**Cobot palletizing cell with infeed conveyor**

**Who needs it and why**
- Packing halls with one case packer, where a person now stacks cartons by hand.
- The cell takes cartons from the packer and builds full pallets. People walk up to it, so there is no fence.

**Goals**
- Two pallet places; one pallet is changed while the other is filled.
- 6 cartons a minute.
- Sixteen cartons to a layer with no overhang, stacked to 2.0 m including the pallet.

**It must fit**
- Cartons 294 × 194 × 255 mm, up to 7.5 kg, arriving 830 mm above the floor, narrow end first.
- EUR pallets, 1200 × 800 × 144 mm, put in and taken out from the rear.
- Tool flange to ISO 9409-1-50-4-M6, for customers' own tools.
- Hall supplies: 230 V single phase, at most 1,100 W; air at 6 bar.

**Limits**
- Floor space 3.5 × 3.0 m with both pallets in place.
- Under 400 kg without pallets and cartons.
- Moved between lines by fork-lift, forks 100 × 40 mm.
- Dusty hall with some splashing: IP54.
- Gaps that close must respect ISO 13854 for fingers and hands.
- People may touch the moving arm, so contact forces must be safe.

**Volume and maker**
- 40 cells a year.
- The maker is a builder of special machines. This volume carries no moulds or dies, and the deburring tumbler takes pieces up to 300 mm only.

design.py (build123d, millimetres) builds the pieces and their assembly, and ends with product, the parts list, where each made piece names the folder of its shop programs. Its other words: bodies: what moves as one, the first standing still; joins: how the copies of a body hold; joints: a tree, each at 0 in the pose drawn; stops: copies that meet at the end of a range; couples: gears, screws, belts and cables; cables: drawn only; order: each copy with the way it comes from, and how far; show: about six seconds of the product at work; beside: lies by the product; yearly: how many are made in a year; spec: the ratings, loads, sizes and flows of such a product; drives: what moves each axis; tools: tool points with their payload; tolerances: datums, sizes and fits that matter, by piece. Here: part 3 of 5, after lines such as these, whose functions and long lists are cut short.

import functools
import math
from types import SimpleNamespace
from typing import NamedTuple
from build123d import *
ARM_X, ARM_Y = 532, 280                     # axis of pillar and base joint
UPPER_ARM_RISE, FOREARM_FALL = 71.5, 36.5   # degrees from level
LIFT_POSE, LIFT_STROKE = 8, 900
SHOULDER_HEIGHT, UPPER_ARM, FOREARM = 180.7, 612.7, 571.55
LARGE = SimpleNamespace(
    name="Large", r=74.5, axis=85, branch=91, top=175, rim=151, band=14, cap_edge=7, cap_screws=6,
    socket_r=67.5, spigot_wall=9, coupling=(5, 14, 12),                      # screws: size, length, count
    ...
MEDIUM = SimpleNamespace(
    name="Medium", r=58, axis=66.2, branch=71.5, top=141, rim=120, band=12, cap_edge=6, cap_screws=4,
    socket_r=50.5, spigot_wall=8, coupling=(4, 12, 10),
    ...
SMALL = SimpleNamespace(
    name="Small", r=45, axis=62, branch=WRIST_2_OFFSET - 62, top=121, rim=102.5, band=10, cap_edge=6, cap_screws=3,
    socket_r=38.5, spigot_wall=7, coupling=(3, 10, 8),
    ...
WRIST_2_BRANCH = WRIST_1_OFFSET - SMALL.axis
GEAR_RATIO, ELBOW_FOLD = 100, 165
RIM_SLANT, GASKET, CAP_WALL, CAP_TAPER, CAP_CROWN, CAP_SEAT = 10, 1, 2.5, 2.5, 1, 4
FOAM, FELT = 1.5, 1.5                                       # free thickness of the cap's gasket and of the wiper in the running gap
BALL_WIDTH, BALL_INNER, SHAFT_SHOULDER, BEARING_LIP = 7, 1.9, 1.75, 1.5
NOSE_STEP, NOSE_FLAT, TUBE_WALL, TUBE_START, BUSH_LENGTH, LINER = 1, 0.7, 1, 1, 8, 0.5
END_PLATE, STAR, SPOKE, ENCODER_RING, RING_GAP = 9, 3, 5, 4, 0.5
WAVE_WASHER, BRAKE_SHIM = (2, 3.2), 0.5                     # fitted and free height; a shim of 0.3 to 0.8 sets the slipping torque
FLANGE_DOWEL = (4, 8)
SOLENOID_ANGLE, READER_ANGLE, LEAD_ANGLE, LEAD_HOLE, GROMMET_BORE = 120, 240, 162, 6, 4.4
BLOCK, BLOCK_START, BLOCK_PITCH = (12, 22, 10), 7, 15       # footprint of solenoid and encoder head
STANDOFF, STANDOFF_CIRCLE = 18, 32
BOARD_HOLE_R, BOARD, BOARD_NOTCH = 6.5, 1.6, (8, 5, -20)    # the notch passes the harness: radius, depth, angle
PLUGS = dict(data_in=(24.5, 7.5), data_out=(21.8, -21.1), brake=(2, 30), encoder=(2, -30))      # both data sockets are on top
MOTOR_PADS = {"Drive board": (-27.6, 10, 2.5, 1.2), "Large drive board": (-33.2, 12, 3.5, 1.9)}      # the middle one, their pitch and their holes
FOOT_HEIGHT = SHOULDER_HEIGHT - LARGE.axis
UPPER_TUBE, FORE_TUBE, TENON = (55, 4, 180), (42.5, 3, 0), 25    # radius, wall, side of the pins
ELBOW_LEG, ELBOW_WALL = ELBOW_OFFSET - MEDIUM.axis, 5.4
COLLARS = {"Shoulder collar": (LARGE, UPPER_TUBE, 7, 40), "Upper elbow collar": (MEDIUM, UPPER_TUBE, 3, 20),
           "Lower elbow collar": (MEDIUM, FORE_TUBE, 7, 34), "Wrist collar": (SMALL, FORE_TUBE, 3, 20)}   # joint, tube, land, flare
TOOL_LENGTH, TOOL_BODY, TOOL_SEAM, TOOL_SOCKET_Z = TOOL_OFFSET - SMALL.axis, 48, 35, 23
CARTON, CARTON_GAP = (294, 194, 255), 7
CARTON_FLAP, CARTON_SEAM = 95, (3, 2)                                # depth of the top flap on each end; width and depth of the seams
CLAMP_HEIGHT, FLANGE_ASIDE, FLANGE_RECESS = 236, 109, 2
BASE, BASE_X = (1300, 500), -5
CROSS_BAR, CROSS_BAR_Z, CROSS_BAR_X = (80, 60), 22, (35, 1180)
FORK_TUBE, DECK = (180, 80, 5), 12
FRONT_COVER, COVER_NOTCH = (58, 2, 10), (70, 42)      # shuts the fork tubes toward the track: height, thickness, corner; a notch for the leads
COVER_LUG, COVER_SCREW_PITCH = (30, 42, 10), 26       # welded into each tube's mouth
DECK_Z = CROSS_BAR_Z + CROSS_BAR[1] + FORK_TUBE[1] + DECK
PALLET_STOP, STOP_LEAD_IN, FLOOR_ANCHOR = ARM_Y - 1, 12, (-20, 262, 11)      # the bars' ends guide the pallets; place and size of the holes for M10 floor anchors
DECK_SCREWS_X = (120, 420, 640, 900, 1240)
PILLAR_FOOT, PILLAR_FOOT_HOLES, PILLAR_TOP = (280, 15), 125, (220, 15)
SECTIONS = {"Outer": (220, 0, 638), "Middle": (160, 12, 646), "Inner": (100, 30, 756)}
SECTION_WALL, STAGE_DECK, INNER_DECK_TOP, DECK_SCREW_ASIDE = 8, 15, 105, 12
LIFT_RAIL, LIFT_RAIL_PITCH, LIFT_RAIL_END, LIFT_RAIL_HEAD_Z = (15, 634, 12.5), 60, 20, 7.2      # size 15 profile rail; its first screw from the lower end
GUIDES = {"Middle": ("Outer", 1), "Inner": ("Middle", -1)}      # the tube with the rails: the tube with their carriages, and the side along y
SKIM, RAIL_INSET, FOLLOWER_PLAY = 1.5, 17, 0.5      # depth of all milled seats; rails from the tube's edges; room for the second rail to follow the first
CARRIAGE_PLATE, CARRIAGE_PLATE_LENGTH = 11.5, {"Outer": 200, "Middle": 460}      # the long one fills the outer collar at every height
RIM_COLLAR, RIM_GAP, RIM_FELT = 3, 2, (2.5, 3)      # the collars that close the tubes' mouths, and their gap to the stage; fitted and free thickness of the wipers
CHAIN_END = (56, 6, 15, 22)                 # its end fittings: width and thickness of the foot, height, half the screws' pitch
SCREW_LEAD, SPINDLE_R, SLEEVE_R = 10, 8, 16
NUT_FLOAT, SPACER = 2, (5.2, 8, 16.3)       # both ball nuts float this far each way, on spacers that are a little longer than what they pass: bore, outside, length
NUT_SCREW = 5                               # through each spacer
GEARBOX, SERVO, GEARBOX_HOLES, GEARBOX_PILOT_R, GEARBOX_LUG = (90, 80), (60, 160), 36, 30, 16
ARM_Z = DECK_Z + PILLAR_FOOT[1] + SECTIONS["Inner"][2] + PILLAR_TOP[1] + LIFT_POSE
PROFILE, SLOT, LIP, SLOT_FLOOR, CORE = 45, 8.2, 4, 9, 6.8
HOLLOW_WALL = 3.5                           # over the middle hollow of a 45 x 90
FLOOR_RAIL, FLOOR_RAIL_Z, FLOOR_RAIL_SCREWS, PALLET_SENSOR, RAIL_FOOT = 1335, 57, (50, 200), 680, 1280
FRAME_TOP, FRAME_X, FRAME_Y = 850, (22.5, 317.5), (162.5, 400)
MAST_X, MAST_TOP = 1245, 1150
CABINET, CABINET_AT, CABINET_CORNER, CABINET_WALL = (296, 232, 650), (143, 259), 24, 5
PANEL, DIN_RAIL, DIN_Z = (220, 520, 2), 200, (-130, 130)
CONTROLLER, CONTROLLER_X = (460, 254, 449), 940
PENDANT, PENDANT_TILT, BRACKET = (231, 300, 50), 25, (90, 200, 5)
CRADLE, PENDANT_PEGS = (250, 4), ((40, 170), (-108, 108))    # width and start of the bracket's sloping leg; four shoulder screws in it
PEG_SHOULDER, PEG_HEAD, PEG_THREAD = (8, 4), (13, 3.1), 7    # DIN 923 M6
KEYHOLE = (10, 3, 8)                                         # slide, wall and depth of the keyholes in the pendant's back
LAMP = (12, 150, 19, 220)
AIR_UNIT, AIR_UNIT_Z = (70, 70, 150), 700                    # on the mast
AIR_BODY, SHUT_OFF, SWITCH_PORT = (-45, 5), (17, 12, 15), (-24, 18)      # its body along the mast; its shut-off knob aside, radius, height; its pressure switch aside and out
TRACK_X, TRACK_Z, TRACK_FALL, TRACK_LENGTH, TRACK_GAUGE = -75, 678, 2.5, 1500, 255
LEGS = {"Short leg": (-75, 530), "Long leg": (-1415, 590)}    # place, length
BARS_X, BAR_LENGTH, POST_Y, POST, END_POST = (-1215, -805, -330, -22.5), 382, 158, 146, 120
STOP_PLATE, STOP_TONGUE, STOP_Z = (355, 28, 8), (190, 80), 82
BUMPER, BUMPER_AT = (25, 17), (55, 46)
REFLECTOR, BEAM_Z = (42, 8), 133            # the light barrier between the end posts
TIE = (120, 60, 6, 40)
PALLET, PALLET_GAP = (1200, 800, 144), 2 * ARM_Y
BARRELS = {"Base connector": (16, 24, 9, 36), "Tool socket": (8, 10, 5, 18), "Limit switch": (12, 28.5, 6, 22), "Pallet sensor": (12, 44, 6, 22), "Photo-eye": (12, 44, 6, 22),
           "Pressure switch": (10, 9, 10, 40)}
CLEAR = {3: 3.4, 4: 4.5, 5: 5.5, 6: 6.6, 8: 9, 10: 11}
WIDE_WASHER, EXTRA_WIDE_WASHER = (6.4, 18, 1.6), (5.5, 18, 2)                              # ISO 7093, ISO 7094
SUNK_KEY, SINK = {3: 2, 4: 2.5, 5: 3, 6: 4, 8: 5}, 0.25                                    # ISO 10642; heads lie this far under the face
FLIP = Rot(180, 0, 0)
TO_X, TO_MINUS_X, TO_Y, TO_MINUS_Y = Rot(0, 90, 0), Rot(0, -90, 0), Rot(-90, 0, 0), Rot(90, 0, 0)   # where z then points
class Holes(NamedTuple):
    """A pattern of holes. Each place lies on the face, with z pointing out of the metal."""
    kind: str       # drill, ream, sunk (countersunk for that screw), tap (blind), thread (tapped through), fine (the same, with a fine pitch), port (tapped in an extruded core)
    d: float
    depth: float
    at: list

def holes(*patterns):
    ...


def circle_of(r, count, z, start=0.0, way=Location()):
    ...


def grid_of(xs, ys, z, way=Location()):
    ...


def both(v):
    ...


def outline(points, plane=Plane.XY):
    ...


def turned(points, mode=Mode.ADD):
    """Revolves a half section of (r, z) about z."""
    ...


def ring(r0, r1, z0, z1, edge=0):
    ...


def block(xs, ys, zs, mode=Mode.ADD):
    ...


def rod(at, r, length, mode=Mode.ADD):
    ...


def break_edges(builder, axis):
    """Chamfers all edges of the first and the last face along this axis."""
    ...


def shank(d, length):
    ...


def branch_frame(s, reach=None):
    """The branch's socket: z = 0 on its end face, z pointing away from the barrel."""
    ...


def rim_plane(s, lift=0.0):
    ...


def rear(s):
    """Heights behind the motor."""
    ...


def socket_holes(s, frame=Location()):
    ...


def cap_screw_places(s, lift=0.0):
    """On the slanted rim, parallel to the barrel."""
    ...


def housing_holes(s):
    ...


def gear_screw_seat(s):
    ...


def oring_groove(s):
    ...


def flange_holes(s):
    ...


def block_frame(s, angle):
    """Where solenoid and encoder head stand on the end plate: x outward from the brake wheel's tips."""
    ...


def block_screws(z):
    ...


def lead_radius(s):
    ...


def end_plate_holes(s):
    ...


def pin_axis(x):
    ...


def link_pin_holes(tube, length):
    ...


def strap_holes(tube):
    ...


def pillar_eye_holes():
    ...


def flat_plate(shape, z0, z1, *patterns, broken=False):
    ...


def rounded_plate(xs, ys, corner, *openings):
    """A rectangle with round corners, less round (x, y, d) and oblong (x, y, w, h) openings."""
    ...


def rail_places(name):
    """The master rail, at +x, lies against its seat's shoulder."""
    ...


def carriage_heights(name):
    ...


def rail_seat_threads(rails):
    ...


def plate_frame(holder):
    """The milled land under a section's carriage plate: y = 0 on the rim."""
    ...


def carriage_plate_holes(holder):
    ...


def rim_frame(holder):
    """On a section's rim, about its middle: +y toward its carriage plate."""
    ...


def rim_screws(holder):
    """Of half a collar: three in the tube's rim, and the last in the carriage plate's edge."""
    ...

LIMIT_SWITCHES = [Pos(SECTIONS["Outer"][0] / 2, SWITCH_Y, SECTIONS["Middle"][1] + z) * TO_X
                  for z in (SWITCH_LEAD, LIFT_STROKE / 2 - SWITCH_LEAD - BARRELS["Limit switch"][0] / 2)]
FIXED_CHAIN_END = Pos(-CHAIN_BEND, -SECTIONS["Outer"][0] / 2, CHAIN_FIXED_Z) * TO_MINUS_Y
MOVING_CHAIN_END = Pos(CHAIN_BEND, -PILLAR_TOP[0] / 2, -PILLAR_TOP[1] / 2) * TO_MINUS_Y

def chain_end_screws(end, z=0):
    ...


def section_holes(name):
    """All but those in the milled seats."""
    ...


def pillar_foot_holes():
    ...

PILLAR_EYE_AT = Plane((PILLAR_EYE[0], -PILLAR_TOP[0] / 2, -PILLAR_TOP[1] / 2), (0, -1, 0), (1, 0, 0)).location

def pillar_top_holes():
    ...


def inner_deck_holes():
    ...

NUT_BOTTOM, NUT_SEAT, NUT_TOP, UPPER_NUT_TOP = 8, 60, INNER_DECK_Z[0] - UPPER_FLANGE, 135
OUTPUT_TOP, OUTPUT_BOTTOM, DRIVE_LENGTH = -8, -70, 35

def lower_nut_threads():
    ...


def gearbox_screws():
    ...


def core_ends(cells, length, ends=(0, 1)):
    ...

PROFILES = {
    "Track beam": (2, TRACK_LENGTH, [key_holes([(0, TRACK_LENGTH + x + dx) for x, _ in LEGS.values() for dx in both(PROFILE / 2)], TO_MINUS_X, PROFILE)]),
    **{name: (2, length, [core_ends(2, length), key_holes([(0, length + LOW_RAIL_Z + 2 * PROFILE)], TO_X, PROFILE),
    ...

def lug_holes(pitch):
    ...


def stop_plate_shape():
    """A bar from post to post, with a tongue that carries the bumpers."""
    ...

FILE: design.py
def stop_plate_holes():
    t = STOP_PLATE[2]
    return SimpleNamespace(posts=Holes("thread", 8, t, grid_of(both(POST_Y), [0], 0, FLIP)),
                           bumpers=Holes("thread", 8, t, grid_of(both(BUMPER_AT[0]), [BUMPER_AT[1]], 0, FLIP)))


def make_stop_plate():
    return flat_plate(stop_plate_shape(), 0, STOP_PLATE[2], *vars(stop_plate_holes()).values(), broken=True)


def make_bumper():
    with BuildPart() as bumper:
        turned([(0, -STOP_PLATE[2]), (4, -STOP_PLATE[2]), (4, 0), (BUMPER[0], 0), (BUMPER[0], BUMPER[1], 3), (0, BUMPER[1])])
    return bumper.part


def make_reflector():
    with BuildPart() as reflector:
        turned([(CLEAR[4] / 2, 0), (REFLECTOR[0], 0, 1), (REFLECTOR[0], REFLECTOR[1], 1), (CLEAR[4] / 2, REFLECTOR[1])])
    return reflector.part


TRACK = Pos(TRACK_X, 0, TRACK_Z) * Rot(0, TRACK_FALL, 0)
FLOOR_RAIL_FACE = BASE_X - PROFILE
TIE_Z = FLOOR_RAIL_Z + PROFILE / 2
TIE_REACH = FLOOR_RAIL_FACE - TRACK_X - (LEGS["Short leg"][0] + PROFILE / 2) / math.cos(math.radians(TRACK_FALL)) + (TRACK_Z - TIE_Z) * math.tan(math.radians(TRACK_FALL))


def tie_section():
    long, short, t, _ = TIE
    return [(0, 0), (long, 0), (long, t), (t, t), (t, short), (0, short)]


def tie_holes():
    return Holes("drill", CLEAR[8], TIE[2], [Pos(round(TIE_REACH, 1), TIE[2], 0) * TO_Y, Pos(TIE[2], TIE[1] - 20, 0) * TO_X])


def make_tie_bracket():
    with BuildPart() as tie:
        extrude(outline(tie_section()), TIE[3] / 2, both=True)
        holes(tie_holes())
    return tie.part


# ================================================================ base, cabinet, mast
FORK_Y = (BASE[1] - FORK_TUBE[0]) / 2
FOOT_Y = BASE[1] / 2 - 45
CABINET_SCREWS = [(x, y) for x in both(100) for y in both(65)]
CONTROLLER_SCREWS = [(x, y) for x in both(CONTROLLER[0] / 2 + 14) for y in both(90)]
FRAME_POSTS = [(FRAME_X[0], FRAME_Y[1]), (FRAME_X[1], FRAME_Y[1]), (FRAME_X[1], FRAME_Y[0])]


def cross_bar_holes(front):
    feet = Holes("tap", 16, 36, grid_of([0], both(FOOT_Y), 0, FLIP))
    rails = [Pos(-CROSS_BAR[0] / 2, y, FLOOR_RAIL_Z - CROSS_BAR_Z) * TO_MINUS_X for z in FLOOR_RAIL_SCREWS for y in both(z)]
    x, y, d = FLOOR_ANCHOR
    return [feet, Holes("drill", d, CROSS_BAR[1], grid_of([x], both(y), CROSS_BAR[1])), Holes("tap", 8, 18, rails)][:2 + front]


def cross_bar_shape():
    """Its ends are sawn aslant, and lead in the pallets, which come from +x."""
    x, short = CROSS_BAR[0] / 2, PALLET_STOP - CROSS_BAR[0] * math.tan(math.radians(STOP_LEAD_IN))
    return outline([(-x, -PALLET_STOP), (x, -short), (x, short), (-x, PALLET_STOP)])


def make_cross_bar(front):
    with BuildPart() as bar:
        extrude(cross_bar_shape(), CROSS_BAR[1], dir=(0, 0, 1))
        break_edges(bar, Axis.Y)
        holes(*cross_bar_holes(front))
    return bar.part


def fork_tube_holes():
    return Holes("thread", 6, FORK_TUBE[2], grid_of(DECK_SCREWS_X, [0], FORK_TUBE[1] / 2))


def fork_tube_section(x):
    width, height, wall = FORK_TUBE
    with BuildSketch(Plane.YZ.offset(x)) as section:
        RectangleRounded(width, height, 2 * wall)
        RectangleRounded(width - 2 * wall, height - 2 * wall, wall, mode=Mode.SUBTRACT)
    return section.sketch


def make_fork_tube():
    with BuildPart() as tube:
        extrude(fork_tube_section(BASE_X), BASE[0])
        break_edges(tube, Axis.X)
        holes(fork_tube_holes())
    return tube.part


COVER_FLAT = Plane((BASE_X, ARM_Y, DECK_Z - DECK), (0, -1, 0), (-1, 0, 0)).location      # x across, y up from the deck's underside, z outward
COVER_LUGS = grid_of(both(BASE[1] / 2 - FORK_TUBE[2] - COVER_LUG[0] / 2), [-2 * FORK_TUBE[2] - COVER_LUG[1] / 2], 0)


def cover_lug_shape():
    return rounded_plate(both(COVER_LUG[0] / 2), both(COVER_LUG[1] / 2), 2)


def cover_lug_holes():
    return Holes("thread", 5, COVER_LUG[2], grid_of([0], both(COVER_SCREW_PITCH / 2), 0))


def make_cover_lug():
    return flat_plate(cover_lug_shape(), -COVER_LUG[2], 0, cover_lug_holes())


def front_cover_shape():
    height, _, corner = FRONT_COVER
    return rounded_plate(both(BASE[1] / 2), (-height, 0), corner, (0, -height, COVER_NOTCH[0], 2 * COVER_NOTCH[1]))


def front_cover_holes():
    return Holes("drill", CLEAR[5], FRONT_COVER[1], [lug * Pos(0, 0, FRONT_COVER[1]) * at for lug in COVER_LUGS for at in cover_lug_holes().at])


def make_front_cover():
    return flat_plate(front_cover_shape(), 0, FRONT_COVER[1], front_cover_holes(), broken=True)


ENTRY, ENTRY_Y, DECK_EARTH = (112, 36), 21, (260, 232)     # the cut-out of a 24-pole connector
CABLE_SLOTS = [(x, y, ENTRY[0] + 10, ENTRY[1] + 10) for x, y in ((CABINET_AT[0], CABINET_AT[1] + ENTRY_Y), (CONTROLLER_X, ARM_Y))]
# what passes the cabinet's floor: place in the entry plate, diameter
ENTRIES = {"mains": (-46, 8, 9), "controller": (-32, 8, 8), "safety": (-32, -8, 6), "photo-eye": (-17, 0, 4), "near pallet": (-4, -8, 4), "far pallet": (-4, 8, 4),
           "inputs": (14, 8, 7), "stop": (14, -8, 5), "earth": (28, -8, 4), "fieldbus": (45, 8, 6), "servo": (45, -8, 9)}


def deck_shape():
    motor = (ARM_X + SERVO[1] / 2 + 15, ARM_Y, GEARBOX[0] + SERVO[1] + 40, GEARBOX[0] + 10)
    return rounded_plate((BASE_X, BASE_X + BASE[0]), (ARM_Y - BASE[1] / 2, ARM_Y + BASE[1] / 2), 15, motor, *CABLE_SLOTS)


def deck_holes():
    on = lambda x, y, spots: [Pos(x + u, y + v, 0) for u, v in spots]
    posts = FRAME_POSTS + [(MAST_X + x, ARM_Y) for x in both(PROFILE / 2)]
    return SimpleNamespace(tubes=Holes("sunk", 6, DECK, grid_of(DECK_SCREWS_X, [ARM_Y + y for y in both(FORK_Y)], 0)),
                           pillar=Holes("thread", 10, DECK, grid_of([ARM_X + x for x in both(PILLAR_FOOT_HOLES)], [ARM_Y + y for y in both(PILLAR_FOOT_HOLES)], 0)),
                           boxes=Holes("thread", 8, DECK, on(*CABINET_AT, CABINET_SCREWS) + on(CONTROLLER_X, ARM_Y, CONTROLLER_SCREWS)),
                           earth=Holes("thread", 6, DECK, [Pos(*DECK_EARTH, -DECK) * FLIP]),
                           posts=Holes("sunk", 8, DECK, [Pos(x, y, -DECK) * FLIP for x, y in posts]))


def make_deck():
    return flat_plate(deck_shape(), -DECK, 0, *vars(deck_holes()).values(), broken=True)


def make_levelling_foot():
    with BuildPart() as foot:
        turned([(0, 0), (36, 0), (36, 7, 2), (13, 10), (8, 10), (8, CROSS_BAR_Z + 28, 1.2), (0, CROSS_BAR_Z + 28)])
    return foot.part


RAIL_FOOT_TOP = FLOOR_RAIL_Z - PROFILE + 10


def make_rail_foot():
    with BuildPart() as foot:
        turned([(0, 0), (20, 0), (20, 4, 1), (4, 5), (4, RAIL_FOOT_TOP, 0.6), (0, RAIL_FOOT_TOP)])
    return foot.part


def make_earth_lug():
    with BuildPart() as lug:
        rod(Location(), 6, 1)
        block((0, 12), both(2.5), (0, 1))
        rod(Pos(11, 0, 2.5) * TO_X, 2.5, 9)
        holes(Holes("drill", 6.4, 1, [Pos(0, 0, 1)]))
    return lug.part


def make_entry_plate():
    """z = 0 on the cabinet's floor. Each cable is gripped by a membrane, and a barb holds the plate in its cut-out."""
    width, depth = ENTRY
    with BuildPart() as plate:
        for over, z0, z1 in ((4, 0, 3), (0, -CABINET_WALL, 0), (0.4, -CABINET_WALL - 1.5, -CABINET_WALL)):
            extrude(Pos(0, 0, z0) * rounded_plate(both(width / 2 + over), both(depth / 2 + over), 4 + over), z1 - z0, dir=(0, 0, 1))
        for x, y, d in ENTRIES.values():
            rod(Pos(x, y, -10), d / 2, 20, Mode.SUBTRACT)
    return plate.part


DOOR, PANEL_BOSS, SIDE_RECESS = (240, 560, 6), 10, 2
PANEL_Y = CABINET[1] / 2 - CABINET_WALL - PANEL_BOSS
PANEL_SCREWS = [(x, z) for x in both(PANEL[0] / 2 - 14) for z in both(PANEL[1] / 2 - 14)]
PANEL_FLAT = Pos(0, PANEL_Y, CABINET[2] / 2) * TO_MINUS_Y
DOOR_FLAT = Pos(0, -CABINET[1] / 2, CABINET[2] / 2) * TO_MINUS_Y
HINGES_Z = both(215)


def cabinet_threads():
    return Holes("drill", 6, PANEL_BOSS + 2, [PANEL_FLAT * Pos(x, z, 0) for x, z in PANEL_SCREWS])

def make_cabinet():
    (width, depth, height), wall = CABINET, CABINET_WALL
    with BuildPart() as cabinet:
        extrude(rounded_plate(both(width / 2), both(depth / 2), CABINET_CORNER), height, dir=(0, 0, 1))
        fillet(cabinet.edges().group_by(Axis.Z)[-1], CABINET_CORNER - 6)
        extrude(Pos(0, 0, wall) * rounded_plate(both(width / 2 - wall), both(depth / 2 - wall), CABINET_CORNER - wall), height - wall - 16, dir=(0, 0, 1), mode=Mode.SUBTRACT)
        extrude(DOOR_FLAT * rounded_plate(both(DOOR[0] / 2 - 6), both(DOOR[1] / 2 - 6), 8), -2 * wall, mode=Mode.SUBTRACT)
        for side in both(1):    # sunk side panels
            block((side * width / 2, side * (width / 2 - SIDE_RECESS)), both(depth / 2 - CABINET_CORNER - 4), (40, height - 40), Mode.SUBTRACT)
        rod([at * FLIP for at in cabinet_threads().at], 8, PANEL_BOSS + 1)
        extrude(Pos(0, ENTRY_Y, 0) * rounded_plate(both(ENTRY[0] / 2), both(ENTRY[1] / 2), 4), wall, dir=(0, 0, 1), mode=Mode.SUBTRACT)
        holes(cabinet_threads(), Holes("drill", CLEAR[8], wall, [Pos(x, y, wall) for x, y in CABINET_SCREWS]))
    return cabinet.part


def make_cabinet_door():
    with BuildPart() as door:
        extrude(rounded_plate(both(DOOR[0] / 2), both(DOOR[1] / 2), 10), DOOR[2], dir=(0, 0, 1))
        extrude(Pos(0, 0, DOOR[2] - 2) * rounded_plate(both(DOOR[0] / 2 - 22), both(DOOR[1] / 2 - 40), 6), 2, dir=(0, 0, 1), mode=Mode.SUBTRACT)
        rod([Pos(-DOOR[0] / 2 + 3, z - 40, 6.5) * TO_Y for z in HINGES_Z], 6, 80)     # hinge barrels
        rod([Pos(DOOR[0] / 2 - 11, z / 2, 0) for z in HINGES_Z], 9, DOOR[2] + 4)     # locks
    return door.part


DIN_SCREWS, PANEL_EARTH = both(DIN_RAIL / 2 - 10), (-4, -228)


def panel_shape():
    return rounded_plate(both(PANEL[0] / 2), both(PANEL[1] / 2), 5, *[(x, z, CLEAR[6]) for x, z in (*PANEL_SCREWS, PANEL_EARTH)])


def panel_holes():
    return Holes("drill", CLEAR[4], PANEL[2], grid_of(DIN_SCREWS, DIN_Z, PANEL[2]))


def make_mounting_panel():
    return flat_plate(panel_shape(), 0, PANEL[2], panel_holes())


def make_din_rail():
    """EN 60715, 35 x 7.5."""
    side = [(13.5, 0), (13.5, 6.5), (17.5, 6.5), (17.5, 7.5), (12.5, 7.5), (12.5, 1)]
    with BuildPart() as rail:
        extrude(outline(side + [(-y, z) for y, z in side[::-1]], Plane.YZ), DIN_RAIL / 2, both=True)
        holes(Holes("drill", CLEAR[4], 1, grid_of(DIN_SCREWS, [0], 1)))
    return rail.part


# name: rail, x, width, height, depth
DIN_DEVICES = {"Power supply 48 V": (1, -62, 63, 125, 114), "Power supply 24 V": (1, -6, 40, 125, 114), "Pillar servo drive": (1, 52, 60, 140, 120),
               "Mains breaker": (0, -78, 36, 90, 70), "Safety relay": (0, -42, 23, 100, 115), "Terminal block": (0, -4, 44, 70, 95)}


def make_din_device(name):
    _, _, width, height, depth = DIN_DEVICES[name]
    with BuildPart() as device:
        block(both(width / 2), both(height / 2), (4, depth))
        chamfer(device.edges().filter_by(Axis.X).group_by(Axis.Z)[-1], 12)
        block(both(width), both(17.55), (6.5, 7.5), Mode.SUBTRACT)
        block(both(width), both(16.9), (4, 7.5), Mode.SUBTRACT)
        for side in both(1):    # the two latches that snap over the rail's edges
            for ys, z0 in (((16.4, 17.55), 6.5), ((19, 21), 4)):
                block(both(width), [side * y for y in ys], (z0, 24), Mode.SUBTRACT)
    return device.part


AIR_UNIT_LUGS = AIR_UNIT[2] + 20


def pressure_switch_port():
    return Holes("fine", *BARRELS["Pressure switch"][:2], [Pos(AIR_BODY[0], *SWITCH_PORT) * TO_MINUS_X])


def make_air_unit():
    """z = 0 on the mast's face, x down along its slot: knob, regulator with shut-off and dump valve, bowl and drain."""
    (width, depth, height), (top, bottom), (aside, *shut_off) = AIR_UNIT, AIR_BODY, SHUT_OFF
    with BuildPart() as unit:
        extrude(rounded_plate(both(AIR_UNIT_LUGS / 2 + 10), both(20), 5), 4, dir=(0, 0, 1))
        block(AIR_BODY, both(width / 2), (0, depth))
        for r, start, end in ((16, -height / 2, top), (22, bottom, height / 2 - 10), (4, bottom, height / 2)):
            rod(Pos(start, 0, depth - 28) * TO_X, r, end - start)
        rod(Pos((top + bottom) / 2, aside, depth), *shut_off)
        holes(lug_holes(AIR_UNIT_LUGS), pressure_switch_port())
    return unit.part


def make_controller():
    length, width, height = CONTROLLER
    with BuildPart() as case:
        block(both(length / 2), both(width / 2), (0, height))
        fillet(case.edges().filter_by(Axis.Y).group_by(Axis.Z)[-1], 14)
        block(both(length / 2 + 26), both(110), (0, 5))
        block(both(length / 2 - 25), (-width / 2, 2 - width / 2), (30, height - 30), Mode.SUBTRACT)
        for k in range(6):      # air slots
            for side in both(1):
                block((side * length / 2, side * (length / 2 - 4)), both(70), (300 + 16 * k, 308 + 16 * k), Mode.SUBTRACT)
        holes(Holes("drill", CLEAR[8], 5, [Pos(x, y, 5) for x, y in CONTROLLER_SCREWS]))
    return case.part


BRACKET_BEND, BRACKET_RADIUS = PROFILE + 21, 5
SLOPE = Pos(BRACKET_BEND, 0, -BRACKET_RADIUS) * Rot(0, PENDANT_TILT, 0) * Pos(0, 0, BRACKET_RADIUS)     # underside of the sloping leg
BRACKET_WINDOWS = [(110, y, 140, 70) for y in both(57)]


def cradle_shape():
    """The sloping leg, flat, with x = 0 where the bend ends. It reaches under the pendant's stop button."""
    (neck, leg, _), (width, start) = BRACKET, CRADLE
    with BuildSketch() as shape:
        add(rounded_plate((start, leg), both(width / 2), 12, *BRACKET_WINDOWS))
        add(outline([(0, -neck / 2), (start, -neck / 2), (start, neck / 2), (0, neck / 2)]))
    return shape.sketch


def bracket_holes():
    t = BRACKET[2]
    return Holes("drill", CLEAR[8], t, grid_of(both(PROFILE / 2), [0], t)), Holes("thread", 6, t, [SLOPE * at for at in grid_of(*PENDANT_PEGS, t)])


def make_pendant_bracket():
    width, _, t = BRACKET
    with BuildPart() as bracket:
        block((-PROFILE, BRACKET_BEND), both(width / 2), (0, t))
        with BuildSketch(Plane.YZ.offset(BRACKET_BEND)):
            with Locations((0, t / 2)):
                Rectangle(width, t)
        revolve(axis=Axis((BRACKET_BEND, 0, -BRACKET_RADIUS), (0, 1, 0)), revolution_arc=PENDANT_TILT)
        add(SLOPE * flat_plate(cradle_shape(), 0, t))
        holes(*bracket_holes())
    return bracket.part


def make_shoulder_screw():
    """z = 0 under its shoulder."""
    (neck, shoulder), (head, height) = PEG_SHOULDER, PEG_HEAD
    with BuildPart() as screw:
        turned([*shank(6, PEG_THREAD), (3, 0), (neck / 2, 0), (neck / 2, shoulder), (head / 2, shoulder), (head / 2, shoulder + height, 0.6), (0, shoulder + height)])
        block(both(head), both(0.8), (shoulder + height / 2, shoulder + height), Mode.SUBTRACT)
    return screw.part


STOP_BUTTON_AT = Pos(6, 105, PENDANT[2])


def keyholes():
    """The pendant is set on over the heads, and slides down the slope until its back wall is caught under them."""
    slide, wall, depth = KEYHOLE
    mouth, pegs = PEG_HEAD[0] + 1, grid_of(*PENDANT_PEGS, 0)
    rod([at * Pos(slide, 0, 0) for at in pegs], mouth / 2, depth, Mode.SUBTRACT)
    for z0, z1, width, end in ((0, wall, PEG_SHOULDER[0] + 1, PEG_SHOULDER[0] / 2), (wall, depth, mouth, mouth / 2)):
        with BuildSketch(Plane.XY.offset(z0)) as slots:
            with Locations(*[at * Pos((slide + width / 2 - end) / 2, 0, 0) for at in pegs]):
                SlotOverall(slide + width / 2 + end, width)
        extrude(slots.sketch, z1 - z0, mode=Mode.SUBTRACT)


def make_pendant():
    depth, width, height = PENDANT
    with BuildPart() as pendant:
        extrude(rounded_plate((-18, depth - 18), both(width / 2), 22), height, dir=(0, 0, 1))
        fillet(pendant.edges().group_by(Axis.Z)[-1], 6)
        block((32, depth - 36), both(width / 2 - 22), (height - 2, height), Mode.SUBTRACT)      # screen
        keyholes()
        holes(Holes("drill", 16, 14, [STOP_BUTTON_AT]))
    return pendant.part


def make_stop_button():
    with BuildPart() as button:
        turned([(0, -12), (8, -12), (8, 0), (12, 0), (12, 4), (8, 4), (8, 11), (15, 11), (15, 19, 3), (0, 19)])
    return button.part


def make_lamp_pole():
    r, height, lamp_r, _ = LAMP
    with BuildPart() as pole:
        turned([(0, -20), (4, -20), (4, 0), (r + 8, 0), (r + 8, 8), (r, 14), (r, height - 18), (lamp_r, height - 8), (lamp_r, height), (0, height)])
    return pole.part


def make_signal_lamp():
    _, _, r, height = LAMP
    with BuildPart() as lamp:
        turned([(0, 0), (r, 0), (r, height, 3), (0, height)])
        for k in (1, 2, 3):     # joints of its tiers
            turned(ring(r - 1, r + 1, k * height / 4 - 1, k * height / 4 + 1), Mode.SUBTRACT)
    return lamp.part


# ================================================================ what it works on
def make_pallet():
    """EUR 1, 1200 x 800."""
    length, width, height = PALLET
    runners = ((0, 100), (327.5, 472.5), (700, 800))
    with BuildPart() as pallet:
        for ys in runners:
            block((0, length), ys, (0, 22))
        for xs in ((0, 145), (527.5, 672.5), (1055, 1200)):
            block(xs, (0, width), (100, 122))
            for ys in runners:
                block(xs, ys, (22, 100))
        for ys in ((0, 145), (186, 286), runners[1], (514, 614), (655, 800)):
            block((0, length), ys, (122, height))
    return pallet.part


def make_slip_sheet():
    with BuildPart() as sheet:
        block((60, PALLET[0] - 20), (15, PALLET[1] - 15), (0, 3))
    return sheet.part


def make_carton():
    (length, width, height), (seam, depth) = CARTON, CARTON_SEAM
    with BuildPart() as carton:
        block(both(length / 2), both(width / 2), (0, height))
        chamfer(carton.edges().filter_by(Axis.Z) + carton.edges().group_by(Axis.Z)[-1], 3)
        for side in both(1):    # the edges of the top flap and of the two side flaps
            xs = (side * length / 2, side * (length / 2 - depth))
            block(xs, both(width / 2), (height - CARTON_FLAP - seam, height - CARTON_FLAP), Mode.SUBTRACT)
            block(xs, both(seam / 2), (0, height - CARTON_FLAP), Mode.SUBTRACT)
    return carton.part


# ================================================================ where every copy goes, what joins it, and in which order
places, bodies, joins, cables, joints, couples, drives = {}, {"frame": []}, [], [], [], [], []
X, Y, Z = (1, 0, 0), (0, 1, 0), (0, 0, 1)
MINUS_X, MINUS_Y, MINUS_Z = (-1, 0, 0), (0, -1, 0), (0, 0, -1)
WORLD, LOCKED, AIR, EARTH = Location(), ", thread lock", "#1f45c8 plastic", "#9bbf1e plastic"


def point(frame, *p):
    return [round(v, 3) for v in (frame * Pos(*p)).position]


def heading(frame, way=Z):
    return [round(v, 6) + 0.0 for v in ((frame * Pos(*way)).position - frame.position).normalized()]


def put(name, at, body, join=None, to=None):
    places.setdefault(name, []).append(at)
    copy = f"{name}-{len(places[name])}"
    bodies.setdefault(body, []).append(copy)
    if join:
        joins.append([copy, to, join])
    return copy


def step(copies, frame=None, way=Z, travel=0):
    copies = [copies] if isinstance(copies, str) else list(copies)
    return {"put": copies} if frame is None else {"put": copies, "from": heading(frame, way), "travel": travel}


def group(name, steps, frame=None, way=Z, travel=0):
    return [{"group": name, "steps": steps}, step("@" + name, frame, way, travel)]


def screws(kind, d, length, at, body, frame=WORLD, clear=4, locked=False):
    """Screws at these places; those that point the same way go in in one step."""
    steps = {}
    for place in at:
        place = frame * place * Pos(0, 0, -SINK * (kind == "Countersunk"))
        copy = put(f"{kind} screw M{d}x{length}" + LOCKED * locked, place, body)
        steps.setdefault(tuple(heading(place)), step([], place, Z, length + clear))["put"].append(copy)
    return list(steps.values())


def under(at, depth):
    """The far ends of holes, for screws that come from that side."""
    return [place * Pos(0, 0, -depth) * FLIP for place in at]


def above(at, height):
    return [place * Pos(0, 0, height) for place in at]


def on(body, frame, *points):
    """Points of a cable, each with its direction if that is given."""
    return [[body, point(frame, *p[:3]), heading(frame, p[3]) if len(p) > 3 else None] for p in points]


def backward(points):
    return [[body, p, way and [-v + 0.0 for v in way]] for body, p, way in points[::-1]]


def cable(d, finish, *runs):
    through = [p for run in runs for p in run]
    for k, p in enumerate(through):
        if p[2] is None:
            before, here, after = (Vector(through[i][1]) for i in (k - 1, k, k + 1))
            p[2] = [round(v, 4) for v in ((here - before).normalized() + (after - here).normalized()).normalized()]
    cables.append({"d": d, "finish": finish, "through": through})


# ---- Frames of pillar and arm
PILLAR = Pos(ARM_X, ARM_Y, DECK_Z + PILLAR_FOOT[1])
MIDDLE_STAGE, TOP_STAGE = PILLAR * Pos(0, 0, LIFT_POSE / 2), PILLAR * Pos(0, 0, LIFT_POSE)
FOOT = Pos(ARM_X, ARM_Y, ARM_Z)
FOOT_SOCKET = FOOT * Pos(0, 0, FOOT_HEIGHT)
J1 = FOOT_SOCKET * Rot(0, 0, 90)
J2 = J1 * branch_frame(LARGE) * Rot(0, 0, 90 + UPPER_ARM_RISE)
J3 = J2 * Pos(UPPER_ARM, 0, LARGE.axis - MEDIUM.axis) * Rot(0, 0, 180)
ELBOW = J3 * FLIP * Rot(0, 0, 180 + UPPER_ARM_RISE + FOREARM_FALL) * Pos(0, 0, ELBOW_LEG)
J4 = ELBOW * Pos(FOREARM, 0, -SMALL.axis) * Rot(0, 0, 180)
J5 = J4 * Rot(0, 0, 180 - FOREARM_FALL) * branch_frame(SMALL, WRIST_2_BRANCH).inverse()
J6 = J5 * Rot(0, 0, 90) * branch_frame(SMALL).inverse()
TOOL = J6 * Rot(0, 0, 90)
CLAMP = J6 * Pos(0, -FLANGE_ASIDE, -TOOL_LENGTH - CLAMP_HEIGHT)
TRACK_Y = CLAMP.position.Y


# ---- A joint module
def joint_module(axis, s, at, socket, housing_name, fixed, output, parent, child, travel=(-360, 360)):
    """at: the housing's frame; socket: the frame of the socket that takes its output flange."""
    z, rotor_body, n = rear(s), f"{axis} rotor", s.name
    housing = put(housing_name, at, fixed)
    seal = put(f"{n} shaft seal", at, fixed, "press", housing)
    stator = put(f"{n} stator", at, fixed, "glue", housing)
    shaft = put(f"{n} input shaft", at, rotor_body)
    rotor = put(f"{n} rotor", at, rotor_body, "glue", shaft)
    plate = put(f"{n} end plate", at, fixed)
    # The front bearing floats in its bore. The rear one is fixed: circlips shut in both its rings, and retaining compound takes up the outer one's play.
    balls = [[put(f"{n} ball bearing inner ring", at * Pos(0, 0, height), rotor_body, "press", shaft),
              put(f"{n} ball bearing outer ring", at * Pos(0, 0, height), fixed, *join)] for height, join in ((s.web[1] - BALL_WIDTH, ()), (s.plate_z, ("glue", plate)))]
    bore_clip = put(f"{n} bore circlip", at * Pos(0, 0, s.plate_z - s.bore_clip[0]), fixed, "snap", plate)
    wave = put(f"{n} wave generator", at, rotor_body, "glue", shaft)        # the flat drives it; a medium retaining compound, which a puller breaks, keeps it on
    cup = put(f"{n} flexspline", socket, output)
    gear = [put(f"{n} output bearing outer ring", at, fixed), put(f"{n} circular spline", at, fixed), put(f"{n} output bearing inner ring", socket, output), cup, wave]
    flange = put(f"{n} output flange", socket, output)
    oring = put(f"{n} O-ring", socket * Pos(0, 0, sum(oring_groove(s)[1:]) / 2), output)
    tube = put(f"{n} cable tube", socket, output, "glue", flange)
    liner = put(f"{n} cable liner", socket, output, "glue", tube)
    wiper = put(f"{n} wiper", at, fixed, "glue", housing)
    dowel = put("Dowel 4x8", socket * Pos(s.flange_circle, 0, s.gear_z[0] - FLANGE_DOWEL[1] / 2 - 0.5), output, "press", flange)
    clips = [put(f"{n} circlip", at * Pos(0, 0, height), rotor_body, "snap", shaft) for height in (z.clip_1, z.clip_2)]
    washer = put(f"{n} wave washer", at * Pos(0, 0, z.star - WAVE_WASHER[0]), rotor_body)
    star = put(f"{n} brake wheel", at * Pos(0, 0, z.star), rotor_body)
    shim = put(f"{n} brake shim", at * Pos(0, 0, z.star + STAR), rotor_body)
    bush = put(f"{n} tube bush", at, rotor_body, "press", shaft)
    rings = [put(f"{n} motor encoder ring", at * Pos(0, 0, z.motor_ring), rotor_body, "press", shaft),        # put on warm, and drawn off by a puller
             put(f"{n} output encoder ring", socket * Pos(0, 0, z.output_ring), output, "press", tube)]
    brake_at, head_at = at * block_frame(s, SOLENOID_ANGLE), at * block_frame(s, READER_ANGLE)
    brake = [put("Brake solenoid", brake_at, fixed), put("Brake pin", brake_at, fixed), put("Brake spring", brake_at * pin_axis(4), fixed)]
    head = put("Encoder head", head_at, fixed)
    grommet = put("Lead grommet", at * end_plate_holes(s).lead.at[0], fixed, "snap", plate)
    posts = circle_of(STANDOFF_CIRCLE, 3, z.plate, 60)
    reach = s.top - s.gear_z[2]
    # All that is pressed in or on the shaft goes there on the bench, while an end of the shaft can stand on the press's anvil.
    rotor_set = [step(shaft), step(bush, at, Z, BUSH_LENGTH + 5), step(rotor, at, Z, 70), step(balls[0], at, MINUS_Z, 40),
                 *group(f"{axis} fixed bearing", [step(plate), step(balls[1], at, MINUS_Z, 20), step(bore_clip, at, MINUS_Z, 10)], at, Z, 35),
                 *[step(copy, at, Z, 45) for copy in (clips[0], washer, star, shim, clips[1], rings[0])]]
    steps = [
        step(housing), step(seal, at, MINUS_Z, s.web[1]), step(stator, at, Z, reach),
        *group(f"{axis} rotor set", rotor_set, at, Z, reach + 20),
        *screws("Cap", *s.plate_screws[:2], end_plate_holes(s).screws.at, fixed, at, locked=True),
        step(gear, at, MINUS_Z, s.gear_z[2] + 5),
        *screws("Cap", *s.gear_screws[:2], above(housing_holes(s).gear.at, s.gear_z[1] - gear_screw_seat(s)), fixed, at, 12, locked=True), step(wiper, at, MINUS_Z, 10),
        *group(f"{axis} output", [step(flange), step(oring, at, Z, 10), step(dowel, at, Z, 12), step(tube, at, Z, 25), step(liner, at, Z, z.tube_end + 10)], at, MINUS_Z, z.tube_end + 5),
        *screws("Cap", *s.flange_screws[:2], under(flange_holes(s).screws.at, s.gear_z[0] - s.flange_floor), output, socket, 14, locked=True),
        *[step(copy, at, Z, 45) for copy in (grommet, rings[1], brake, head)],
        *screws("Cap", 3, 16, [frame * place for frame in (brake_at, head_at) for place in block_screws(BLOCK[2])], fixed, locked=True),
        step([put("Standoff", at * place, fixed) for place in posts], at, Z, 45),
        step(put(s.board, at * Pos(0, 0, z.board), fixed), at, Z, 30), *screws("Button", 3, 6, above(posts, STANDOFF + BOARD), fixed, at)]
    close = [step(put(f"{n} cap gasket", at * rim_plane(s, (GASKET - FOAM) / 2).location, fixed), at, Z, 40), step(put(f"{n} cap", at, fixed), at, Z, 40),
             *screws("Button", 3, 12, cap_screw_places(s, GASKET + CAP_SEAT), fixed, at, 25)]

    joints.append({"name": axis, "type": "hinge", "on": parent, "moves": child, "at": point(at, 0, 0, sum(s.gear_z[:2]) / 2), "axis": heading(at), "range": list(travel)})
    joints.append({"name": rotor_body, "type": "hinge", "on": fixed, "moves": rotor_body, "at": point(at, 0, 0, s.stack[0]), "axis": heading(at)})
    couples.append({"follows": rotor_body, "drive": axis, "ratio": GEAR_RATIO if fixed == child else -GEAR_RATIO, "between": [wave, cup], "unit": True})
    drives.append({"joint": axis, "by": [stator, rotor], "rated": s.torque, "peak": s.peak, "speed": s.speed, "brake": True})

    lead, r, (pad_x, pad_y, pitch, _) = at * Rot(0, 0, LEAD_ANGLE), lead_radius(s), MOTOR_PADS[s.board]
    for k in (-1, 0, 1):    # three phases: the bare leads pass the grommet and the board, and are soldered from above
        x, y = r + s.lead * (0.6 if k == 0 else -0.3), -0.53 * s.lead * k
        cable(s.lead, "orange plastic", on(fixed, lead, (x, y, s.stack[1] + s.end_turns - 0.3, Z), (x, y, z.plate + 1, Z)), on(fixed, at, (pad_x, pad_y + pitch * k, z.board, Z)))
    # Brake and encoder are plugged in before the board is lowered; the slack of their leads then lies in a loop under it.
    slack_r = STANDOFF_CIRCLE + (-8 if s is SMALL else 8)
    for frame, side, name, heights in ((brake_at, -1, "brake", (2, 4)), (head_at, 1, "encoder", (3,))):
        for height in heights:
            out, back, apex = (0, side, 0), (0, -side, 0), 35 - math.degrees(4.5 / slack_r)
            loop = [(angle, z.plate + height + up, way) for angle, up, way in ((68, 0, out), (35, 0, out), (apex, 4.5, Z), (35, 9, back), (65, 8, back))]
            cable(1.5, "white plastic", on(fixed, frame, (BLOCK_START + 6, side * BLOCK[1] / 2, height, (0, side, 0))),
                  *[on(fixed, at * Rot(0, 0, -side * angle), (slack_r, 0, up, way)) for angle, up, way in loop],
                  on(fixed, at, (PLUGS[name][0] + height / 2 - 1.5, PLUGS[name][1], z.board - 4, (-1, 0, 1))))
    return SimpleNamespace(s=s, at=at, fixed=fixed, output=output, housing=housing, steps=steps, close=close)


def coupling(s, socket, body, owner):
    """The ring of radial screws of a socket, and the rubber band that is pulled over them."""
    band = put(f"{s.name} band", socket, body, "press", owner)
    return [*screws("Countersunk", *s.coupling[:2], socket_holes(s).at, body, socket, locked=True), {"put": [band], "in_place": "opened"}]


def link(name, body, tube_name, size, length, first, second):
    """A tube bonded on two collars, each (name, socket frame). A pin at each end clocks the collar before the glue sets."""
    start = first[1] * Pos(0, 0, COLLARS[first[0]][3])
    tube = put(tube_name, start, body)
    ends = [put(collar, at, body, "glue", tube) for collar, at in (first, second)]
    pin_at = [start * at for at in link_pin_holes(size, length).at]
    pins = [put("Dowel 4x8", at * Pos(0, 0, -FLANGE_DOWEL[1] - 0.2), body, "press", tube) for at in pin_at]
    return group(name, [step(ends[0]), step(tube, start, Z, TENON + 5), step(ends[1], start, Z, TENON + 5), step(pins, pin_at[0], Z, 12)], start, Z, 20)


def hose_clamp(name, size, at, body):
    """Two bolts draw the halves shut across their gap, onto the tube."""
    eye, strap = put(f"{name} hose clamp", at, body), put(f"{name} hose strap", at * Rot(0, 0, 180), body)
    nuts = [put("Lock nut M5", at * Rot(0, 0, 180) * place, body) for place in strap_holes(size).at]
    return [step(eye, at, X, 70), step(strap, at, MINUS_X, 70), *screws("Cap", 5, 30, strap_holes(size).at, body, at), step(nuts, at, MINUS_X, 15)]


# ---- Base
def core_screws(name, at, body="frame", ends=(0, 1)):
    """Button screws in a profile's cores, left standing by one lip so that their heads slide into the next profile's slot."""
    cells, length, _ = PROFILES[name]
    return screws("Button", 8, 25, above(core_ends(cells, length, ends).at, LIP), body, at)


def end_caps(name, profile, at, ends=(0, 1)):
    """Caps over a profile's sawn ends, pressed in once all that slides into its slots is there"""
    cells, length, _ = PROFILES[name]
    seats = [at * (Pos(0, 0, length) if end else FLIP) for end in ends]
    return [step(put("Wide end cap" if cells == 2 else "End cap", seat, "frame", "press", profile), seat, Z, 15) for seat in seats]


def locked_foot(name, at, nut, face):
    """A threaded foot, with a nut that locks it against this face above it."""
    foot = put(name, at, "frame")
    return group(foot, [step(foot), step(put(nut, face * FLIP, "frame"), face, Z, 45)], face, MINUS_Z, 40)


CABINET_FRAME = Pos(*CABINET_AT, DECK_Z)
DEVICES = CABINET_FRAME * PANEL_FLAT * Pos(0, 0, PANEL[2])      # x right, y up, z toward the door
ENTRY_FRAME = CABINET_FRAME * Pos(0, ENTRY_Y, CABINET_WALL)
DECK_LUG, PANEL_LUG = Pos(*DECK_EARTH, DECK_Z - DECK) * FLIP * Rot(0, 0, 180), DEVICES * Pos(*PANEL_EARTH, 0)


def entry(name):
    """Up through the deck and the cabinet's entry plate."""
    x, y, _ = ENTRIES[name]
    return on("frame", ENTRY_FRAME, (x, y, -CABINET_WALL - DECK - 2, Z), (x, y, 6, Z))


def base():
    bars = [put(name, Pos(x, ARM_Y, CROSS_BAR_Z), "frame") for name, x in zip(("Front cross bar", "Rear cross bar"), CROSS_BAR_X)]
    tubes = [put("Fork tube", Pos(0, ARM_Y + y, DECK_Z - DECK - FORK_TUBE[1] / 2), "frame") for y in both(FORK_Y)]
    joins.extend([tube, bar, "weld"] for tube in tubes for bar in bars)     # MAG fillets
    feet = [s for x in CROSS_BAR_X for y in both(FOOT_Y) for s in locked_foot("Levelling foot", Pos(x, ARM_Y + y, 0), "Thin nut M16", Pos(x, ARM_Y + y, CROSS_BAR_Z))]
    lugs = [put("Cover lug", COVER_FLAT * at, "frame", "weld", tube) for at, tube in zip(COVER_LUGS, tubes[::-1])]
    steps = group("base", [step(bars[0]), step(tubes, WORLD, Z, 20), step(bars[1], WORLD, MINUS_Z, 20), step(lugs, WORLD, MINUS_X, 20), *feet])
    steps += [step(put("Front cover", COVER_FLAT, "frame"), WORLD, MINUS_X, 10), *screws("Button", 5, 12, front_cover_holes().at, "frame", COVER_FLAT)]

    post_at = [Pos(x, y, DECK_Z) for x, y in FRAME_POSTS]
    posts = [[step(put("Frame post", at, "frame")), *core_screws("Frame post", at, ends=[1])] for at in post_at]
    level = FRAME_TOP - PROFILE / 2
    bar_at = Pos(FRAME_X[0] - PROFILE / 2, FRAME_Y[1], level) * TO_X * Rot(0, 0, 90)
    cross_at = Pos(FRAME_X[1], FRAME_Y[0] - PROFILE / 2, level) * TO_Y
    top_bar, side_bar = put("Frame bar", bar_at, "frame"), put("Frame cross bar", cross_at, "frame")
    cross = [step(side_bar), *core_screws("Frame cross bar", cross_at, ends=[1]), *group("frame post 3", posts[2], WORLD, MINUS_Y, 50),
             *end_caps("Frame cross bar", side_bar, cross_at, ends=[0])]
    guard = [step(top_bar), *group("frame post 1", posts[0], WORLD, MINUS_X, 50), *group("frame post 2", posts[1], WORLD, X, 50),
             *group("frame side", cross, WORLD, X, 50), *end_caps("Frame bar", top_bar, bar_at)]
    deck_at, pattern = Pos(0, 0, DECK_Z), deck_holes()
    deck = [step(put("Deck", deck_at, "frame")), *group("cabinet frame", guard, WORLD, Z, 20), step(put("Mast", Pos(MAST_X, ARM_Y, DECK_Z), "frame"), WORLD, Z, 20),
            *screws("Countersunk", 8, 30, pattern.posts.at, "frame", deck_at), step(put("Earth lug", DECK_LUG, "frame"), DECK_LUG, Z, 10), *screws("Cap", 6, 12, [Pos(0, 0, 1)], "frame", DECK_LUG)]
    steps += [*group("deck", deck, WORLD, Z, 20), *screws("Countersunk", 6, 18, pattern.tubes.at, "frame", deck_at)]

    for side, name in ((-1, "near"), (1, "far")):
        at = Plane((BASE_X - PROFILE / 2, ARM_Y, FLOOR_RAIL_Z), (0, 0, -side), (0, side, 0)).location
        rail = put("Floor rail", at, "frame")
        nut = put("T-nut", Pos(FLOOR_RAIL_FACE, TRACK_Y + side * (TRACK_GAUGE / 2 + PROFILE / 2 + TIE[1] - 20), TIE_Z) * TO_MINUS_X * Rot(0, 0, 90), "frame")
        fixing, _, sensor_hole = PROFILES["Floor rail"][2]
        sensor_at = at * sensor_hole.at[0]
        outrigger = Pos(BASE_X - PROFILE / 2, ARM_Y + side * RAIL_FOOT, 0)
        underside = outrigger * Pos(0, 0, FLOOR_RAIL_Z - PROFILE)
        fitted = [step(rail), step(nut, at, MINUS_Z, 300), step(put("T-nut", underside * FLIP * Rot(0, 0, 90), "frame"), at, Z, 70), *locked_foot("Rail foot", outrigger, "Thin nut M8", underside),
                  step(put("Wide end cap", at * Pos(0, 0, FLOOR_RAIL), "frame", "press", rail), at, Z, 15),
                  step(put("Pallet sensor", sensor_at, "frame"), sensor_at, Z, 50)]
        heads = above(fixing.at, HOLLOW_WALL - PROFILE)     # inside the rail, on the wall that lies against the cross bar
        steps += [*group(f"{name} floor rail", fitted, WORLD, MINUS_X, 20), *screws("Cap", 8, 16, heads, "frame", at, PROFILE, locked=True)]
        y, lane = sensor_at.position.Y, ARM_Y + 8 * side
        cable(4, "black plastic", on("frame", sensor_at, (0, 0, 22, Z)), on("frame", WORLD, (-92, y - side * 20, 50, (0, -side, -0.5)), (-80, y - side * 150, 5, (0, -side, 0)),
              (-70, lane + side * 70, 5, (0, -side, 0)), (-70, lane, 76, Z), (-34, lane, 112, X), (100, lane, 112, X)),
              entry(f"{name} pallet"), on("frame", DEVICES, (-4, -165, 78 - 8 * side, Y)))
    return steps


# ---- Cabinet, controller, mast
CONTROLLER_FRAME = Pos(CONTROLLER_X, ARM_Y, DECK_Z)
MAST_HEAD = Pos(MAST_X, ARM_Y, MAST_TOP)
PENDANT_FRAME = MAST_HEAD * SLOPE * Pos(0, 0, BRACKET[2])
LAMP_FRAME = MAST_HEAD * Pos(PROFILE / 2, 0, BRACKET[2])
AIR_FRAME = Pos(MAST_X + PROFILE, ARM_Y, AIR_UNIT_Z) * TO_X
PRESSURE_SWITCH_FRAME = AIR_FRAME * pressure_switch_port().at[0]


def on_slot(unit, at, lugs, way, travel):
    """T-nuts slid into a profile's slot, and a unit screwed to them by its two lugs."""
    nuts = [step(put("T-nut", at * Pos(x, 0, 0), "frame"), at, way, travel + lugs) for x in sorted(both(lugs / 2), key=lambda x: x * way[0])]
    return [*nuts, step(unit, at, Z, 20), *screws("Cap", 8, 12, lug_holes(lugs).at, "frame", at)]


def controls():
    panel_at = CABINET_FRAME * PANEL_FLAT
    rails = [put("DIN rail", DEVICES * Pos(0, z, 0), "frame") for z in DIN_Z]
    panel = [step(put("Mounting panel", panel_at, "frame")), step(rails, DEVICES, Z, 15), *screws("Cap", 4, 8, above(panel_holes().at, 1), "frame", panel_at),
             step([put("Nut M4", panel_at * at, "frame") for at in under(panel_holes().at, PANEL[2])], DEVICES, MINUS_Z, 10),
             *screws("Cap", 6, 10, under([WORLD], PANEL[2]), "frame", PANEL_LUG), step(put("Earth lug", PANEL_LUG, "frame"), DEVICES, Z, 15),
             step(put("Nut M6", PANEL_LUG * Pos(0, 0, 1), "frame"), DEVICES, Z, 15)]
    for name, (row, x, *_) in DIN_DEVICES.items():
        panel.append(step(put(name, DEVICES * Pos(x, DIN_Z[row], 0), "frame", "snap", rails[row]), DEVICES, Z, 15))
    floor_screws = [put("Cap screw M8x16", CABINET_FRAME * Pos(x, y, CABINET_WALL), "frame") for x, y in CABINET_SCREWS]
    cabinet, by_the_door = put("Cabinet", CABINET_FRAME, "frame"), [[0, 0, 100], [0, -220, 0]]
    steps = [step(cabinet, WORLD, MINUS_Y, 260), {"put": floor_screws, "path": by_the_door}, {"put": [put("Entry plate", ENTRY_FRAME, "frame", "snap", cabinet)], "path": by_the_door},
             *group("panel", panel, DEVICES, Z, 240), *screws("Cap", 6, 12, [Pos(x, z, 0) for x, z in PANEL_SCREWS], "frame", DEVICES),
             step(put("Cabinet door", CABINET_FRAME * DOOR_FLAT, "frame"), WORLD, MINUS_Y, 20),
             step(put("Controller", CONTROLLER_FRAME, "frame"), WORLD, MINUS_Y, 300), *screws("Cap", 8, 16, [Pos(x, y, 5) for x, y in CONTROLLER_SCREWS], "frame", CONTROLLER_FRAME)]
    top, slope = bracket_holes()
    bracket = put("Pendant bracket", MAST_HEAD, "frame")
    pegs = [step(bracket), step([put("Shoulder screw" + LOCKED, MAST_HEAD * at, "frame") for at in slope.at], PENDANT_FRAME, Z, 12)]
    unhook = [[KEYHOLE[0] * v for v in heading(PENDANT_FRAME, MINUS_X)], [20 * v for v in heading(PENDANT_FRAME)]]
    pendant = [put("Pendant", PENDANT_FRAME, "frame", "rests", bracket), put("Emergency stop button", PENDANT_FRAME * STOP_BUTTON_AT, "frame")]
    return steps + [*on_slot(put("Air service unit", AIR_FRAME, "frame"), AIR_FRAME, AIR_UNIT_LUGS, MINUS_X, MAST_TOP - AIR_UNIT_Z),
                    step(put("Pressure switch", PRESSURE_SWITCH_FRAME, "frame"), PRESSURE_SWITCH_FRAME, Z, 15),
                    *group("pendant bracket", pegs, WORLD, Z, 20), *screws("Cap", 8, 20, top.at[:1], "frame", MAST_HEAD),
                    step([put("Lamp pole", LAMP_FRAME, "frame"), put("Signal lamp", LAMP_FRAME * Pos(0, 0, LAMP[1]), "frame")], WORLD, Z, 30), {"put": pendant, "path": unhook}]

# ---- Pillar
def pillar():
    top, middle = "pillar top", "pillar middle"
    stages = {"Outer": (PILLAR, "frame"), "Middle": (MIDDLE_STAGE, middle), "Inner": (TOP_STAGE, top)}

    def guides(name):
        """The rails on a section; then the plate that ties their carriages to the section round it, and the collar that closes its mouth."""
        holder = GUIDES[name][0]
        (at, body), (outer_at, outer) = stages[name], stages[holder]
        mount, middle_y = [], SECTIONS[name][1] + LIFT_RAIL[1] / 2
        for rail in rail_places(name)[::-1]:
            carriages = [put("Lift carriage", outer_at * rail * Pos(0, y - middle_y, 0), outer) for y in carriage_heights(name)]
            mount.append(step([put("Lift rail", at * rail, body), *carriages], at * rail, Z, 15))
            heads = above(rail_seat_threads([at * rail]).at, LIFT_RAIL_HEAD_Z)
            for row, slid in ((heads[:6], 0), (heads[6:], LIFT_RAIL[1] / 2)):       # the carriages are slid down to reach the upper screws
                mount += [s | ({"aside": {copy: [0, 0, -slid] for copy in carriages}} if slid else {}) for s in screws("Cap", 4, 16, row, body, clear=10, locked=True)]
        # The plate is screwed to the carriages first; the stage is then set plumb, and the plate screwed and dowelled to its tube.
        plate_at, pattern = outer_at * plate_frame(holder), carriage_plate_holes(holder)
        plate = put(f"{holder} carriage plate", plate_at, outer)
        ties = [step(plate, plate_at, Z, 15), *screws("Cap", 4, 10, above(pattern.carriages.at, -pattern.carriage_heads.depth), outer, plate_at, 10, locked=True),
                *screws("Cap", 6, 12, above(pattern.screws.at, -pattern.heads.depth), outer, plate_at, 10, locked=True),
                step([put("Dowel 6x14", plate_at * place, outer, "press", plate) for place in above(pattern.dowels.at, SKIM - SECTION_WALL - CARRIAGE_PLATE)], plate_at, Z, 22)]
        rim, (fitted, free), close = outer_at * rim_frame(holder), RIM_FELT, []
        for piece, z, thickness in (("wiper", (fitted - free) / 2, free), ("collar", fitted, RIM_COLLAR)):     # two halves each, let down over the rails' ends
            for way, half in ((X, Pos(0, 0, z)), (MINUS_X, Pos(0, 0, z + thickness) * Rot(0, 180, 0))):
                close.append({"put": [put(f"{holder} {piece} half", rim * half, outer)], "path": [[0, 0, 45], [120 * v for v in heading(rim, way)]]})
        for side, way in zip(both(1), (MINUS_X, X)):        # in from the side, under the top plate
            row = [put("Button screw M3x12" + LOCKED, rim * Pos(side * x, y, fitted + RIM_COLLAR), outer) for x, y in rim_screws(holder)]
            close.append({"put": row, "path": [[0, 0, 45], [130 * v for v in heading(rim, way)]]})
        return mount, ties, close

    def floating(places, length, body):
        """A ball nut's four screws, each drawn tight on an extra wide washer and a spacer, with z pointing away from the thread."""
        outward = lambda at: [round(4 * v, 2) for v in (at.position - Vector(ARM_X, ARM_Y, at.position.Z)).normalized()]      # past the lower nut's flange
        return [step([put("Spacer", at, body) for at in places], WORLD, MINUS_Z, 25),
                *[{"put": [put("Extra wide washer", at, body)], "path": [[0, 0, -4], outward(at), [0, 0, -75]]} for at in above(places, SPACER[2])],
                *screws("Cap", NUT_SCREW, length, above(places, SPACER[2] + EXTRA_WIDE_WASHER[2]), body, locked=True)]

    top_at = Pos(ARM_X, ARM_Y, ARM_Z)
    inner, outer = put("Inner section", TOP_STAGE, top), put("Outer section", PILLAR, "frame")
    top_plate, foot = put("Pillar top plate", top_at, top, "weld", inner), put("Pillar foot plate", PILLAR, "frame", "weld", outer)      # MIG fillets of 5
    (inner_rails, inner_ties, middle_collar), (middle_rails, middle_ties, outer_collar) = guides("Inner"), guides("Middle")
    screw = [put("Lift spindle", PILLAR, "spindle"), put("Lower ball nut", MIDDLE_STAGE, middle), put("Sleeve screw", MIDDLE_STAGE, "sleeve"), put("Upper ball nut", TOP_STAGE, top)]
    motor = [put("Lift gearmotor", PILLAR, "frame"), put("Lift gearmotor output", PILLAR, "spindle")]
    eye_at = top_at * PILLAR_EYE_AT
    steps = [*group("inner stage", [step(inner), step(top_plate, WORLD, Z, 20)]),
             step(put("Inner deck", TOP_STAGE, top), WORLD, MINUS_Z, 85), *screws("Countersunk", 5, 16, section_holes("Inner").deck.at, top, TOP_STAGE, locked=True),
             step(screw, WORLD, MINUS_Z, 570), *floating([TOP_STAGE * at for at in inner_deck_holes().nut.at], 30, top), *inner_rails,
             *group("middle stage", [step(put("Middle section", MIDDLE_STAGE, middle)), *middle_rails], WORLD, MINUS_Z, 710), *inner_ties,
             step(put("Middle deck", MIDDLE_STAGE, middle), WORLD, MINUS_Z, 85),
             *screws("Countersunk", 5, 16, section_holes("Middle").deck.at, middle, MIDDLE_STAGE, locked=True), *floating([MIDDLE_STAGE * at for at in lower_nut_threads().at], 25, middle),
             *group("outer stage", [step(outer), step(foot, WORLD, MINUS_Z, 20)], WORLD, MINUS_Z, 700), *middle_ties, *outer_collar, *middle_collar,
             step([put("Limit switch", PILLAR * at, "frame") for at in LIMIT_SWITCHES], WORLD, X, 35),
             step(motor, WORLD, MINUS_Z, 50), *screws("Cap", 8, 30, gearbox_screws(), "frame", PILLAR, 50),
             *screws("Cap", 6, 35, [Pos(0, 0, OUTPUT_BOTTOM) * FLIP], "spindle", PILLAR, 30, locked=True),
             step([put("Dowel 8x24", top_at * at * Pos(0, 0, -14), top, "press", top_plate) for at in pillar_top_holes().dowels.at], WORLD, Z, 20),
             step(put("Pillar hose eye", eye_at, top), WORLD, MINUS_Y, 15), step([put("Wide washer", eye_at * at, top) for at in pillar_eye_holes().at], WORLD, MINUS_Y, 50),
             *screws("Cap", 6, 20, above(pillar_eye_holes().at, WIDE_WASHER[2]), top, eye_at)]
    for at, body, length in ((top_at * MOVING_CHAIN_END, top, 16), (PILLAR * FIXED_CHAIN_END, "frame", 12)):
        steps += [step(put("Chain end", at, body), at, Z, 10), *screws("Cap", 6, length, chain_end_screws(at, CHAIN_END[1]), body)]

    stage = [-LIFT_POSE / 2, (LIFT_STROKE - LIFT_POSE) / 2]
    joints.extend([{"name": "lift", "type": "slide", "on": "frame", "moves": middle, "at": point(PILLAR, 0, 0, 400), "axis": Z, "range": stage},
                   {"name": "lift upper stage", "type": "slide", "on": middle, "moves": top, "at": point(PILLAR, 0, 0, 400), "axis": Z, "range": stage},
                   {"name": "spindle", "type": "hinge", "on": "frame", "moves": "spindle", "at": point(PILLAR, 0, 0, -40), "axis": Z},
                   {"name": "sleeve", "type": "hinge", "on": middle, "moves": "sleeve", "at": point(MIDDLE_STAGE, 0, 0, NUT_SEAT + 4), "axis": Z}])
    couples.extend([{"follows": "spindle", "drive": "lift", "ratio": -360 / SCREW_LEAD, "between": screw[:2], "unit": True},
                    {"follows": "sleeve", "drive": "spindle", "ratio": 1, "between": [screw[2], screw[0]], "unit": True},
                    {"follows": "lift upper stage", "drive": "sleeve", "ratio": -SCREW_LEAD / 360, "between": [screw[3], screw[2]], "unit": True}])
    drives.append({"joint": "lift", "by": motor, "rated": 3000, "peak": 6000, "speed": 40, "brake": True})     # at the first stage: 1500 N and 80 mm/s at the top
    for at, way_down in zip(LIMIT_SWITCHES, ([(147, -20, -25, MINUS_Z)], [(146, -45, 425, MINUS_Z), (146, 14, 40, MINUS_Z), (147, 14, -25, MINUS_Z)])):
        cable(4, "black plastic", on("frame", PILLAR * at, (0, 0, 22, Z)), on("frame", PILLAR, *way_down))
    return [*group("pillar", steps, WORLD, Z, 110), *screws("Cap", 10, 25, pillar_foot_holes().deck.at, "frame", PILLAR)]
